I visited a ready-meal packer who moves cartons, trays and totes by hand between filling, packing and the cold store. They need straight, unpowered gravity roller conveyor sections that join end to end into lanes. Expect 600 sections a year.

**Goods.** They weigh 5 to 40 kg and are at least 260 mm long and up to 350 mm wide. A warped base can put a whole item on one roller. Side guides already on site keep each item, and its centre of gravity, within 20 mm of the lane's middle. Three rollers must be under every item, also at joints. Lanes that take only crates of 430 mm and longer should run with fewer rollers, re-spaced on site. Some lanes fall 3 degrees, and goods must start there by themselves.

**Load.** A full section carries 450 kg, spread out, and sags 4 mm at most.

**Stands.** The customer has them, one under each joint. The frame is 1,524 mm long. M8 or 3/8 in bolts hold it from below, 63.5 and 190.5 mm from each end, in two lines 441.4 mm apart. The stands' slots allow up to 5 mm between frames. A stand sometimes catches only one of the two ends, and the joint must then carry the other. Roller tops may step 2 mm at a joint and lie at most 80 mm above the stand.

**Handling.** Two people lift a section, so 35 kg at most. Cleaners must take out and refit any roller with nothing more than a screwdriver and a push of 40 N.

**Hygiene.** Daily washdown at 60 °C with mild alkaline detergent, no bleach or brine. No grease, paint or plating.

**Cost.** Works cost should stay under €600.

We are a stainless fabrication shop. We can't mould plastics, and our lathe takes only work shorter than 400 mm.

# The design

## What one section has to carry

A 40 kg item on one roller is 392 N, so I rate each roller at 445 N. The guides let the load sit 20 mm off centre. With the ball rows 383 mm apart, the nearer bearing then takes 445 × (0.5 + 20/383) = 246 N.

A full section carries 4,415 N, and I rate the frame at 5,230 N. With about 300 N of its own weight, each rail carries 2,765 N.

A fall of 3 degrees gives a pull of 5.2% of the weight, and all friction must stay below that.

## How many rollers

Three rollers lie under an item only if it is as long as three roller spaces. Twenty rollers at 76.2 mm fill the frame exactly, with half a space at each end. A joint adds 2.5 mm, so the worst three spaces measure 231 mm, inside the 260 mm carton. A pitch of 101.6 mm would need 305 mm. A pitch of 50.8 mm means ten more rollers of about 1.07 kg each, which takes the section to about 41 kg.

For the long-crate lanes, the rails have axle holes at every half pitch. Thirteen rollers then stand 114.3 mm apart, and the worst three spaces, across a joint, measure 384 mm. Taking out every second roller instead would need 460 mm, too long for a 430 mm crate.

## Rails that fit the stands and the height

Each rail is a channel of 3 mm 304 sheet, 63.5 mm high, with 25.4 mm flanges facing outward. The stand bolts go through the bottom flanges, clear of the rollers. With the flanges inward, the tubes would have to stop short of them to stand proud, and each axle end would be about 22 mm longer.

The outer stand bolts are 1,397 mm apart. The moment at mid-length is 2,765/2 × (698.5 − 381) mm = 439 N m. Over 4,910 mm³ at an axle hole this is 89 MPa, under half the yield of 304. The sag is about 2.8 mm. Sheet of 2.5 mm would be strong enough, but a frame that hangs on both joints could then sag 4.3 mm. A 50 mm rail would sag about 4.1 mm at 450 kg even on two stands, and a 76 mm rail would lift the roller tops past 80 mm.

The detergent has no chlorides, so 304 is enough, and with the cost target in mind I leave out dearer 316.

Five 20 × 20 × 3 mm angles hold the webs 406.4 mm apart. They lie under the rollers with the ridge up, so that water runs off.

## A roller that comes out by hand

Open slots would let the rollers drop in, but they part the web from the top flange at every roller, and nothing would hold a roller down. Nuts on threaded axles mean forty nuts a section and threads that hold dirt.

I choose a sprung axle in closed hexagon holes. The axle is 11.11 mm hexagon bar, and the holes are 11.7 mm across flats. Each end stands 11.8 mm out of its bearing. A push on one end slides the whole axle 12.7 mm, which takes that end 0.9 mm inside the bearing's nose. The roller then swings up.

The spring has 1.5 mm wire, a 17.9 mm mean diameter and six active coils, so its rate is about 1.27 N/mm. It pushes with 13 N at rest and 29 N at full stroke. A 17.3 mm sleeve inside it ends the stroke before the coils close.

Clips on the axle would need turned grooves, and the axle, at 427 mm, is too long for our lathe. Instead a press pinches two corners of the bar into ears at each of two places, and a washer rests on each pair.

## Rolling easily in a wet room

A dry plastic bush on a 12 mm axle, with friction of 0.2, drags 0.2 × 6/20.65 = 5.8% of the load. Goods would not start at 3 degrees, so the rollers need balls.

I buy flanged acetal bearings with stainless balls, rated at 250 N. They run without grease, and a catalogue part needs no mould from us. A 5 kg carton on four rollers has only about 13 N mm to turn each one. A rubbing seal could use that up, so the bearing has a labyrinth.

The tube is stock, 41.3 mm outside with a 1.6 mm wall. At 445 N it bends less than 0.1 mm. Its raw bore varies, so the bearing grips it with crush ribs, and the tube's end is rolled 0.8 mm into a neck behind the bearing's flange.

## Joining two frames

A 5 mm tongue on each rail enters the next channel, and one M8 bolt a side holds it. If the next frame has no stand at that end, each tongue carries about 1,380 N at its bolt, 45 mm out. Over a root 23 mm high this gives 1,380 × 45/441 = 141 MPa. A 3 mm plate would reach 235 MPa and yield.

The frames stand 2.5 mm apart, which leaves room for the weld across the rail's end. The tongue lies 6 mm up, clear of the channel's bend, and passes about 2.6 mm under the first axle, more than the 1 mm that the bolts' play allows.

## How the shop makes it

- **Rails:** laser-cut flat, then bent twice. The hole pattern is symmetric, so one part serves both sides.
- **Tongues:** laser-cut and tumbled. They also serve either side.
- **Braces, tubes, axles and sleeves:** sawn from stock sections, which keeps tooling and machining low at 12,000 rollers a year. The mill chamfers the axles.
- **Springs:** coiled from stainless wire.
- **Bought:** bearings, washers, bolts and nuts.

## Order of assembly

1. Weld rails, braces and tongues in a jig, leaving the tongues off a lane's last frame, then passivate the frame. No plastic is near the heat.
2. Put a washer and a bearing on the axle's pressed end, then a washer, the sleeve and the spring on the other.
3. Feed the axle into the tube, press in both bearings and roll in the tube's ends.
4. Spring in the rollers, and fit the joint bolts and nuts in the tongues for transport.

## Check against the brief

- **Three rollers under 260 mm, and under 430 mm when thinned out:** met, at 231 and 384 mm.
- **One roller with 40 kg:** met. With 40 kg the worst bearing takes about 220 N of its 250 N, besides 13 N of thrust from the spring. At the full 445 N, with the roller's own weight, no margin is left, and all of this depends on the side guides.
- **450 kg and 4 mm sag:** met by calculation, with one rare case to be measured. On two stands the frame sags 2.8 mm at 5,230 N. If the stands miss it at both ends, so that it hangs on both joints, the span grows from 1,397 to 1,527 mm, and with rails of 2.5 mm sheet 450 kg would give about 3.9 mm. If all the goods then lay 20 mm off centre, the nearer rail would sag about 4.3 mm. The rails are therefore bent from 3 mm sheet, which is about 15% stiffer and brings this to 4.3/1.15 = 3.7 mm. The tongues' own give isn't in that sum, so the sag of a frame hung on both joints must still be measured.
- **Joint carrying one end:** met by calculation, at 141 MPa. A frame that hangs on both joints puts 1,460 N on the nearer tongues, which gives 149 MPa. With the load 20 mm off centre, the worst tongue takes about 1,600 N and reaches 163 MPa, against a yield of about 210 MPa for 304.
- **Step at a joint:** met. The bolts' play allows 1 mm, and the tops are levelled before tightening.
- **Stand bolts and frame length:** met, with 10.3 mm holes and a 2.5 mm gap. On a lane's last frame, tongues would stick out 67 mm, where people could walk into them. The shop makes that frame without tongues, which gives it a second version to stock.
- **Goods 350 mm wide:** met. At 20 mm off centre their edge is 195 mm from the middle. The tube still reaches that far when it has floated 1.6 mm the other way, though its last 3 mm are rolled in.
- **Height:** met, at 68.2 mm.
- **Mass:** met, at about 31 kg.
- **Roller change:** met by calculation, at 29 N from the spring and a few newtons of friction. Refitting takes a thumb; removal takes a screwdriver, because a finger can't follow the axle into its hole.
- **Starting at 3 degrees:** missed for the lightest goods, and to be tested. I expect drag of about 3% of the load and under 10 N mm to start a roller. Of the 13 N mm that a 5 kg carton has for each of four rollers, that drag leaves only about 6 N mm, so light goods may need a push. A 5 kg crate of 430 mm can lie on six rollers, which leaves under 4 N mm for each. We must buy a freer bearing with the same 250 N rating, one that lets a roller start at 3 N mm or less, and try it with both; it may cost more or let in more spray.
- **Washdown:** no grease, paint or plating, so met there. The labyrinth slows spray but doesn't stop it. A roller that has taken water must be sprung out and stood on end to drain. Cleaners can't see which ones hold water, so this stays open: the roller needs a drain of its own before release, and the model has none yet. Bearing life in daily washdown is to be tested.
- **Cost:** not costed. Stock sections, 304, catalogue bearings and shared left and right parts serve it.

The model below shows a frame with tongues, and it still has the present bearing. I won't release the section for production until a freer bearing is found, the rollers have their drain, the tests above are passed and the cost is known to be under €600.

design.py (build123d, millimetres) builds the pieces and their assembly, and ends with product, the parts list, where each made piece names the folder of its shop programs. Its other words: bodies: what moves as one, the first standing still; joins: how the copies of a body hold; joints: a tree, each at 0 in the pose drawn; stops: copies that meet at the end of a range; springs: their two ends; order: each copy with the way it comes from, and how far; show: about six seconds of the product at work; set: formed after fitting; carries: the load of its use; yearly: how many are made in a year; spec: the ratings, loads, sizes and flows of such a product; turn: leaves its place by turning; aside: pushed off its place meanwhile.

FILE: design.py
"""Stainless gravity roller conveyor section, 5 ft x 18 in, 20 spring-retained rollers."""
from math import cos, radians, sin, tan

from build123d import *


# Frame
ROLLERS, PITCH = 20, 76.2
LENGTH = ROLLERS * PITCH
BETWEEN = 406.4  # clear width between the webs
RAIL_H, RAIL_FLANGE, RAIL_CORNER = 63.5, 25.4, 2
SHEET = 3
BEND_R = SHEET
AXLE_Z = RAIL_H - 16
HOLE_AF = 11.7  # roller frame: hexagon holes for a 7/16 in axle, at every half pitch
HOLE_PITCH, HOLES = PITCH / 2, 2 * ROLLERS - 1
STAND_HOLE_D, STAND_HOLE_X = 10.3, 17.5  # for the stands' 3/8 in, 5/16 in or M8 bolts
STAND_HOLE_Y = [side * (LENGTH / 2 - from_end) for side in (-1, 1) for from_end in (63.5, 190.5)]
BRACES, BRACE_PITCH, BRACE_Z = 5, 311, 22  # angles with the ridge up, to shed water
BRACE_LEG, BRACE_WALL = 20, 3
COUPLER_Z, COUPLER_H, COUPLER_R = 6, 33, 3  # starts where the rail's inner bend ends
COUPLER_REACH, COUPLER_SLANT = 70, 25
COUPLER_T, COUPLER_LAP = 5, 30  # thickness, and welded length on its own rail
COUPLER_STEP = 10  # the lap stands clear of the flange, so that the torch gets all round it
COUPLER_PLAY = 0.15  # the jig holds each coupler this far off its web, so that the next section slides in
JOINT_HOLE_D, JOINT_Y, JOINT_Z = 9, 45, 18  # one M8 bolt a side joins two sections; place in the tongue, from the rail's end
JOINT_GAP = 2.5  # joined rails stand this far apart: room for the coupler's fillet across the rail's end
WEB_HOLE_Y = JOINT_Y - JOINT_GAP
BOLT_D, BOLT_L, BOLT_AF, HEAD_H, NUT_H = 8, 16, 13, 5.3, 6.8  # ISO 4017 and ISO 4032, shipped in the couplers

# Roller
TUBE_D = 41.3  # 1 5/8 in
TUBE_WALL = 1.6  # 16 gauge
END_PLAY, NOSE = 1.6, 5  # web to bearing nose (1/16 in), nose to tube end
TUBE_L = BETWEEN - 2 * (END_PLAY + NOSE)
TUBE_BORE = TUBE_D - 2 * TUBE_WALL
CRIMP, CRIMP_L = 0.8, 3  # each end is rolled into a neck behind the bearing's flange
AXLE_AF, STAND_OUT, AXLE_CHAMFER = 11.11, 11.8, 1.2
AXLE_L = TUBE_L + 2 * (NOSE + STAND_OUT)
STROKE = 12.7  # takes the pressed end inside the bearing nose
CORNER_R = AXLE_AF / 2 / cos(radians(30))
PINCH, EAR_T, EAR_L = 2, 2, 6  # stops: two corners of the bar are pinched out into ears
EAR_H = PINCH**2 * tan(radians(60)) / EAR_T
WASHER_D, WASHER_BORE, WASHER_T = 24, 13, 2.5  # ISO 7089 M12, one at each stop
SPRING_D, SPRING_WIRE, SPRING_COILS = 19.4, 1.5, 6
SPRING_FITTED, SPRING_FREE = 30, 40  # 13 N at rest, 29 N pressed
SLEEVE_D, SLEEVE_WALL, SLEEVE_L = 15.88, 1.2, SPRING_FITTED - STROKE  # 5/8 in tube: guides the spring and ends the stroke

# Bought conveyor bearing, with z = 0 at the tube's end and +z outward
FLANGE_D, FLANGE_T, FLANGE_R = 41, 2.5, 1.5
SKIRT_D, SKIRT_L, LEAD_L = 37.6, 14, 2  # slips into a raw bore at its tightest
RIBS, RIB_W, RIB_D = 12, 1.5, TUBE_BORE + 0.1  # crush ribs, drawn as fitted: 38.8 across before, they grip any raw bore
NOSE_D, HUB_D, HUB_BOTTOM, HUB_CHAMFER = 17, 20.6, -15.5, 0.6
HUB_AF, MOUTH_D = 11.3, 13.6  # hexagon bore and its lead-in
SHIELD_D, SHIELD_T, RUNNING_GAP = 30, 1.5, 0.2  # the labyrinth's still cover, and the gap between the races
ROW_D, ROW_W, ROW_Z = 30, 7, -5  # room of the ball row, which holds the races together

# Along the axle, from its middle; +z is the end that the thumb presses
SPRING_Z = -TUBE_L / 2 - HUB_BOTTOM
WASHER_Z = [TUBE_L / 2 + HUB_BOTTOM - WASHER_T, SPRING_Z + SPRING_FITTED]
EAR_Z = [WASHER_Z[0] - EAR_L, WASHER_Z[1] + WASHER_T]
ROLLER_Y = [(i - (ROLLERS - 1) / 2) * PITCH for i in range(ROLLERS)]
BASE = (Align.CENTER, Align.CENTER, Align.MIN)
TOP = (Align.CENTER, Align.CENTER, Align.MAX)


def make_side_rail():
    with BuildPart() as rail:
        with BuildSketch(Plane.XZ) as section:
            Rectangle(RAIL_FLANGE, RAIL_H, align=Align.MIN)
            fillet(section.vertices().group_by(Axis.X)[0], BEND_R + SHEET)
            with Locations((SHEET, SHEET)):
                Rectangle(RAIL_FLANGE, RAIL_H - 2 * SHEET, align=Align.MIN, mode=Mode.SUBTRACT)
            fillet(section.vertices().group_by(Axis.X)[1], BEND_R)
        extrude(amount=LENGTH / 2, both=True)
        fillet(rail.edges().filter_by(Axis.Z).group_by(Axis.X)[-1], RAIL_CORNER)
        with BuildSketch(Plane.YZ):
            with Locations((0, AXLE_Z)), GridLocations(HOLE_PITCH, 0, HOLES, 1):
                RegularPolygon(HOLE_AF / 2, 6, major_radius=False)
            with Locations((0, JOINT_Z)), GridLocations(LENGTH - 2 * WEB_HOLE_Y, 0, 2, 1):  # both ends: one rail serves both sides
                Circle(JOINT_HOLE_D / 2)
        extrude(amount=SHEET, mode=Mode.SUBTRACT)
        with Locations([(STAND_HOLE_X, y) for y in STAND_HOLE_Y]):
            Cylinder(STAND_HOLE_D / 2, SHEET, align=BASE, mode=Mode.SUBTRACT)
    return rail.part


def make_cross_brace():
    with BuildPart() as brace:
        with BuildSketch(Plane.YZ):
            Rectangle(BRACE_LEG, BRACE_LEG, align=Align.MIN)
            with Locations((BRACE_WALL, BRACE_WALL)):
                Rectangle(BRACE_LEG, BRACE_LEG, align=Align.MIN, mode=Mode.SUBTRACT)
        extrude(amount=BETWEEN / 2, both=True)
    return brace.part


def make_coupler():
    """A tongue that slides into the channel of the next section and is bolted to its web."""
    with BuildPart() as plate:
        with BuildSketch() as outline:
            Polygon((-COUPLER_LAP, COUPLER_STEP), (0, COUPLER_STEP), (COUPLER_STEP, 0), (COUPLER_REACH, 0),
                    (COUPLER_REACH - COUPLER_SLANT, COUPLER_H), (-COUPLER_LAP, COUPLER_H), align=None)
            fillet(outline.vertices(), COUPLER_R)
        extrude(amount=COUPLER_T)
        with Locations((JOINT_Y, JOINT_Z - COUPLER_Z)):
            Hole(JOINT_HOLE_D / 2)
    return plate.part


def make_roller_tube():
    end, outside, inside = TUBE_L / 2, TUBE_D / 2, TUBE_BORE / 2
    with BuildPart() as tube:
        with BuildSketch(Plane.XZ):
            Polygon((outside, 0), (outside, end - CRIMP_L), (outside - CRIMP, end),
                    (inside - CRIMP, end), (inside, end - CRIMP_L), (inside, 0), align=None)
            mirror(about=Plane.XZ)
        revolve(axis=Axis.Z)
    return tube.part


def make_axle_blank():
    with BuildPart() as blank:
        Cylinder(CORNER_R + 0.1, AXLE_L)
        chamfer(blank.edges().filter_by(GeomType.CIRCLE), AXLE_CHAMFER + 0.1)
        with BuildSketch():
            RegularPolygon(CORNER_R, 6)
        extrude(amount=AXLE_L, both=True, mode=Mode.INTERSECT)
    return blank.part


def make_axle():
    """Each pair of ears backs a washer: one rests against a bearing, the other takes the spring's push."""
    outward = (Align.MIN, Align.CENTER, Align.MIN)
    blank = make_axle_blank()
    with BuildPart() as axle:
        add(blank)
        with Locations([(0, 0, z) for z in EAR_Z]), PolarLocations(CORNER_R - PINCH, 2):
            Box(PINCH, AXLE_AF, EAR_L, align=outward, mode=Mode.SUBTRACT)
            Box(EAR_H, EAR_T, EAR_L, align=outward)
    return axle.part


def make_spring():
    with BuildPart() as spring:
        Cylinder(SPRING_D / 2, SPRING_FITTED, align=BASE)
        Cylinder(SPRING_D / 2 - SPRING_WIRE, SPRING_FITTED, align=BASE, mode=Mode.SUBTRACT)
    return spring.part


def make_stop_sleeve():
    with BuildPart() as sleeve:
        Cylinder(SLEEVE_D / 2, SLEEVE_L, align=TOP)
        Hole(SLEEVE_D / 2 - SLEEVE_WALL)
    return sleeve.part


def make_outer_race():
    """The bearing's flanged housing, which turns with the tube."""
    with BuildPart() as race:
        with BuildSketch(Plane.XZ) as section:
            Polygon((0, FLANGE_T), (0, -SKIRT_L), (SKIRT_D / 2 - CRIMP, -SKIRT_L), (RIB_D / 2, LEAD_L - SKIRT_L), (RIB_D / 2, -CRIMP_L),
                    (RIB_D / 2 - CRIMP, 0), (FLANGE_D / 2, 0), (FLANGE_D / 2, FLANGE_T), align=None)
            fillet(section.vertices().group_by(Axis.Y)[-1].sort_by(Axis.X)[-1], FLANGE_R)
        revolve(axis=Axis.Z)
        with BuildSketch():
            Circle(FLANGE_D / 2)
            Circle(SKIRT_D / 2, mode=Mode.SUBTRACT)
            with PolarLocations(SKIRT_D / 2, RIBS):
                Rectangle(RIB_W, RIB_W, mode=Mode.SUBTRACT)
        extrude(amount=-SKIRT_L, mode=Mode.SUBTRACT)
        with Locations((0, 0, FLANGE_T)):
            CounterBoreHole(HUB_D / 2 + RUNNING_GAP, SHIELD_D / 2 + RUNNING_GAP, SHIELD_T + RUNNING_GAP)
        with Locations((0, 0, ROW_Z)):
            Cylinder(ROW_D / 2 + RUNNING_GAP, ROW_W + 2 * RUNNING_GAP, mode=Mode.SUBTRACT)
    return race.part


def make_inner_race():
    with BuildPart() as race:
        with Locations((0, 0, FLANGE_T)):
            Cylinder(NOSE_D / 2, NOSE - FLANGE_T, align=BASE)
            Cylinder(SHIELD_D / 2, SHIELD_T, align=TOP)
            Cylinder(HUB_D / 2, FLANGE_T - HUB_BOTTOM, align=TOP)
        with Locations((0, 0, ROW_Z)):
            Cylinder(ROW_D / 2, ROW_W)
        chamfer(race.edges().sort_by(Axis.Z)[-1], HUB_CHAMFER)
        with BuildSketch(Plane.XY.offset(NOSE)):
            RegularPolygon(HUB_AF / 2, 6, major_radius=False)
        extrude(amount=HUB_BOTTOM - NOSE, mode=Mode.SUBTRACT)
        with Locations((0, 0, HUB_BOTTOM)):
            Cone(MOUTH_D / 2, 0, MOUTH_D / 2, align=BASE, mode=Mode.SUBTRACT)
    return race.part


def make_bolt():
    with BuildPart() as bolt:
        with BuildSketch():
            RegularPolygon(BOLT_AF / 2, 6, major_radius=False)
        extrude(amount=HEAD_H)
        Cylinder(BOLT_D / 2, BOLT_L, align=TOP)
    return bolt.part


def make_nut():
    with BuildPart() as nut:
        with BuildSketch():
            RegularPolygon(BOLT_AF / 2, 6, major_radius=False)
        extrude(amount=NUT_H)
        Hole(BOLT_D / 2)
    return nut.part


def make_washer():
    with BuildPart() as washer:
        Cylinder(WASHER_D / 2, WASHER_T, align=BASE)
        Hole(WASHER_BORE / 2)
    return washer.part


if __name__ == "__main__":
    side_rail, cross_brace = make_side_rail(), make_cross_brace()
    coupler, bolt, nut = make_coupler(), make_bolt(), make_nut()
    roller_tube, axle, spring = make_roller_tube(), make_axle(), make_spring()
    outer_race, inner_race = make_outer_race(), make_inner_race()
    washer, stop_sleeve = make_washer(), make_stop_sleeve()
    rollers = [Plane.YZ.location * Pos(y, AXLE_Z) for y in ROLLER_Y]
    bearings = [roller * Rot(Y=flip) * Pos(Z=TUBE_L / 2) for roller in rollers for flip in (0, 180)]
    braces = [Location((0, (i - (BRACES - 1) / 2) * BRACE_PITCH, BRACE_Z), (-135, 0, 0)) for i in range(BRACES)]
    far_end = Plane.YZ.location * Pos(LENGTH / 2, COUPLER_Z)
    coupler_x = BETWEEN / 2 + SHEET + COUPLER_PLAY
    joints = [Plane.YZ.location * Pos(LENGTH / 2 + JOINT_Y, JOINT_Z) * Rot(Y=flip) * Pos(Z=coupler_x) for flip in (0, 180)]
    assembly = Compound(children=[
        Location((BETWEEN / 2, 0, 0)) * side_rail,  # Side rail-1
        Location((-BETWEEN / 2, 0, 0), (0, 0, 180)) * side_rail,  # Side rail-2
        *[place * cross_brace for place in braces],  # Cross brace
        far_end * Pos(Z=coupler_x) * coupler,  # Coupler-1
        far_end * Pos(Z=-coupler_x - COUPLER_T) * coupler,  # Coupler-2
        *[place * Pos(Z=COUPLER_T) * bolt for place in joints],  # Bolt
        *[place * Pos(Z=-NUT_H) * nut for place in joints],  # Nut
        *[place * roller_tube for place in rollers],  # Roller tube
        *[place * axle for place in rollers],  # Axle
        *[place * Pos(Z=z) * washer for place in rollers for z in WASHER_Z],  # Washer
        *[place * Pos(Z=SPRING_Z) * spring for place in rollers],  # Spring
        *[place * Pos(Z=WASHER_Z[1]) * stop_sleeve for place in rollers],  # Stop sleeve
        *[place * outer_race for place in bearings],  # Outer race
        *[place * inner_race for place in bearings],  # Inner race
    ])

FRAME_RATING, ROLLER_RATING = 5230, 445  # N: 235 lb a foot, 100 lb a roller
BEARING = "flanged conveyor ball bearing for 1 5/8 in x 16 gauge tube, 7/16 in hex bore, acetal, stainless balls, labyrinth, 250 N"
NUMBERS = range(1, ROLLERS + 1)
BRACE_COPIES = [f"Cross brace-{i + 1}" for i in range(BRACES)]


def pair(piece, n):
    """Roller n's two copies of a piece: at the pressed end, then at the spring end."""
    return [f"{piece}-{2 * n - 1}", f"{piece}-{2 * n}"]


def sliding(n):
    """Roller n's axle and what slides with it."""
    return [f"Axle-{n}", *pair("Washer", n), f"Stop sleeve-{n}"]


def roller_steps(n):
    """Builds roller n. The first bearing goes onto the axle in plain sight; both ends of the tube are crimped last."""
    first, second = [[f"Outer race-{b}", f"Inner race-{b}"] for b in (2 * n - 1, 2 * n)]
    return [
        {"group": f"axle {n}", "steps": [
            {"put": [f"Axle-{n}"]},
            {"put": [f"Washer-{2 * n - 1}"], "from": [1, 0, 0], "travel": 40},
            {"put": first, "from": [1, 0, 0], "travel": 40},
            *[{"put": [copy], "from": [-1, 0, 0], "travel": 70} for copy in (f"Washer-{2 * n}", f"Stop sleeve-{n}", f"Spring-{n}")]]},
        {"group": f"roller {n}", "steps": [
            {"put": [f"Roller tube-{n}"]},
            {"put": [f"@axle {n}"], "from": [1, 0, 0], "travel": AXLE_L},
            {"put": second, "from": [-1, 0, 0], "travel": 40}]}]


product = {
    "name": "Stainless gravity roller conveyor section",
    "yearly": 600,
    "pieces": {
        "Side rail": {"folder": "side_rail", "material": "stainless steel 304", "finish": "stainless steel"},
        "Cross brace": {"folder": "cross_brace", "material": "stainless steel 304", "finish": "stainless steel"},
        "Coupler": {"folder": "coupler", "material": "stainless steel 304", "finish": "stainless steel"},
        "Roller tube": {"folder": "roller_tube", "material": "stainless steel 304", "finish": "stainless steel", "set": True},
        "Axle": {"folder": "axle", "material": "stainless steel 304", "finish": "stainless steel"},
        "Spring": {"folder": "spring", "material": "stainless steel 304", "finish": "stainless steel"},
        "Stop sleeve": {"folder": "stop_sleeve", "material": "stainless steel 304", "finish": "stainless steel"},
        "Outer race": {"bought": BEARING, "material": "acetal (POM)", "finish": "white plastic", "grams": 14},
        "Inner race": {"bought": BEARING, "material": "acetal (POM)", "finish": "white plastic", "grams": 16},
        "Bolt": {"bought": "ISO4017 M8x16", "material": "stainless steel 304", "finish": "stainless steel"},
        "Nut": {"bought": "ISO4032 M8", "material": "stainless steel 304", "finish": "stainless steel"},
        "Washer": {"bought": "ISO7089 M12", "material": "stainless steel 304", "finish": "stainless steel"}},
    "bodies": {
        "frame": ["Side rail-1", "Side rail-2"],
        **{f"roller {n}": [f"Roller tube-{n}", *pair("Outer race", n)] for n in NUMBERS},
        **{f"axle {n}": sliding(n) for n in NUMBERS}},
    "joins": [
        *[[brace, f"Side rail-{side}", "weld"] for brace in BRACE_COPIES for side in (1, 2)],  # TIG fillets
        *[[f"Coupler-{side}", f"Side rail-{side}", "weld"] for side in (1, 2)],  # TIG fillets, shut all round
        *[[race, f"Roller tube-{n}", how] for n in NUMBERS for race in pair("Outer race", n) for how in ("press", "crimp")]],
    "joints": [
        *[{"name": f"roll {n}", "type": "hinge", "on": "frame", "moves": f"roller {n}", "at": [0, y, AXLE_Z], "axis": [-1, 0, 0]}
          for n, y in zip(NUMBERS, ROLLER_Y)],
        # A hand holds the roller up while the pressed end is out of its hole
        *[{"name": f"release {n}", "type": "slide", "on": "frame", "moves": f"axle {n}", "at": [0, y, AXLE_Z], "axis": [-1, 0, 0],
           "range": [0, STROKE]} for n, y in zip(NUMBERS, ROLLER_Y)]],
    "stops": [
        *[{"joint": f"release {n}", "at": 0, "between": [f"Washer-{2 * n - 1}", f"Inner race-{2 * n - 1}"]} for n in NUMBERS],
        *[{"joint": f"release {n}", "at": STROKE, "between": [f"Stop sleeve-{n}", f"Inner race-{2 * n}"]} for n in NUMBERS]],
    "springs": [{"copy": f"Spring-{n}", "from": ["frame", [SPRING_Z, y, AXLE_Z]], "to": [f"axle {n}", [WASHER_Z[1], y, AXLE_Z]]}
                for n, y in zip(NUMBERS, ROLLER_Y)],
    "order": [
        {"put": ["Side rail-1"]},
        {"put": BRACE_COPIES, "from": [-1, 0, 0], "travel": 20},
        {"put": ["Side rail-2"], "from": [-1, 0, 0], "travel": 20},
        {"put": ["Coupler-1", "Coupler-2"], "from": [0, 1, 0], "travel": 60},  # left off a lane's last frame; the frame is then passivated
        *[step for n in NUMBERS for step in roller_steps(n)],
        {"put": [f"@roller {n}" for n in NUMBERS],
         "aside": {copy: [-STROKE, 0, 0] for n in NUMBERS for copy in sliding(n)},
         "turn": {"at": [-(BETWEEN + SHEET) / 2, 0, AXLE_Z], "axis": [0, -1, 0], "angle": 5.5},
         "path": [[30, 0, 2.9], [0, 0, 60]]},
        *[{"put": [f"{piece}-{side}"], "from": [way * out, 0, 0], "travel": 20}
          for side, out in ((1, 1), (2, -1)) for piece, way in (("Bolt", 1), ("Nut", -1))]],
    "show": [
        {"move": {f"roll {n}": 1440 for n in NUMBERS}, "seconds": 4.5, "steady": True},
        {"move": {"release 1": STROKE}, "seconds": 1},
        {"move": {"release 1": 0}, "seconds": 0.5}],
    "carries": [{"on": [f"Roller tube-{n}" for n in NUMBERS], "newtons": FRAME_RATING}],
    "spec": {
        "size": [BETWEEN + 2 * RAIL_FLANGE, LENGTH + COUPLER_REACH - COUPLER_R, AXLE_Z + TUBE_D / 2], "grams": 31000,
        "mates": [["Axle-1", "hex roller", [BETWEEN / 2 - END_PLAY, ROLLER_Y[0], AXLE_Z], [-1, 0, 0]],
                  ["Side rail-1", "roller frame", [BETWEEN / 2, ROLLER_Y[0], AXLE_Z], [-1, 0, 0]]],
        "loads": [{"on": "Roller tube-10", "newtons": ROLLER_RATING, "way": [0, 0, -1], "at": [0, ROLLER_Y[9], AXLE_Z + TUBE_D / 2]}],
        # A thumb fits the roller; to take it out, a screwdriver follows the axle's end through the web
        "work": [{"drive": "release 1", "by": "finger", "out": "release 1", "travel": STROKE}]},
}
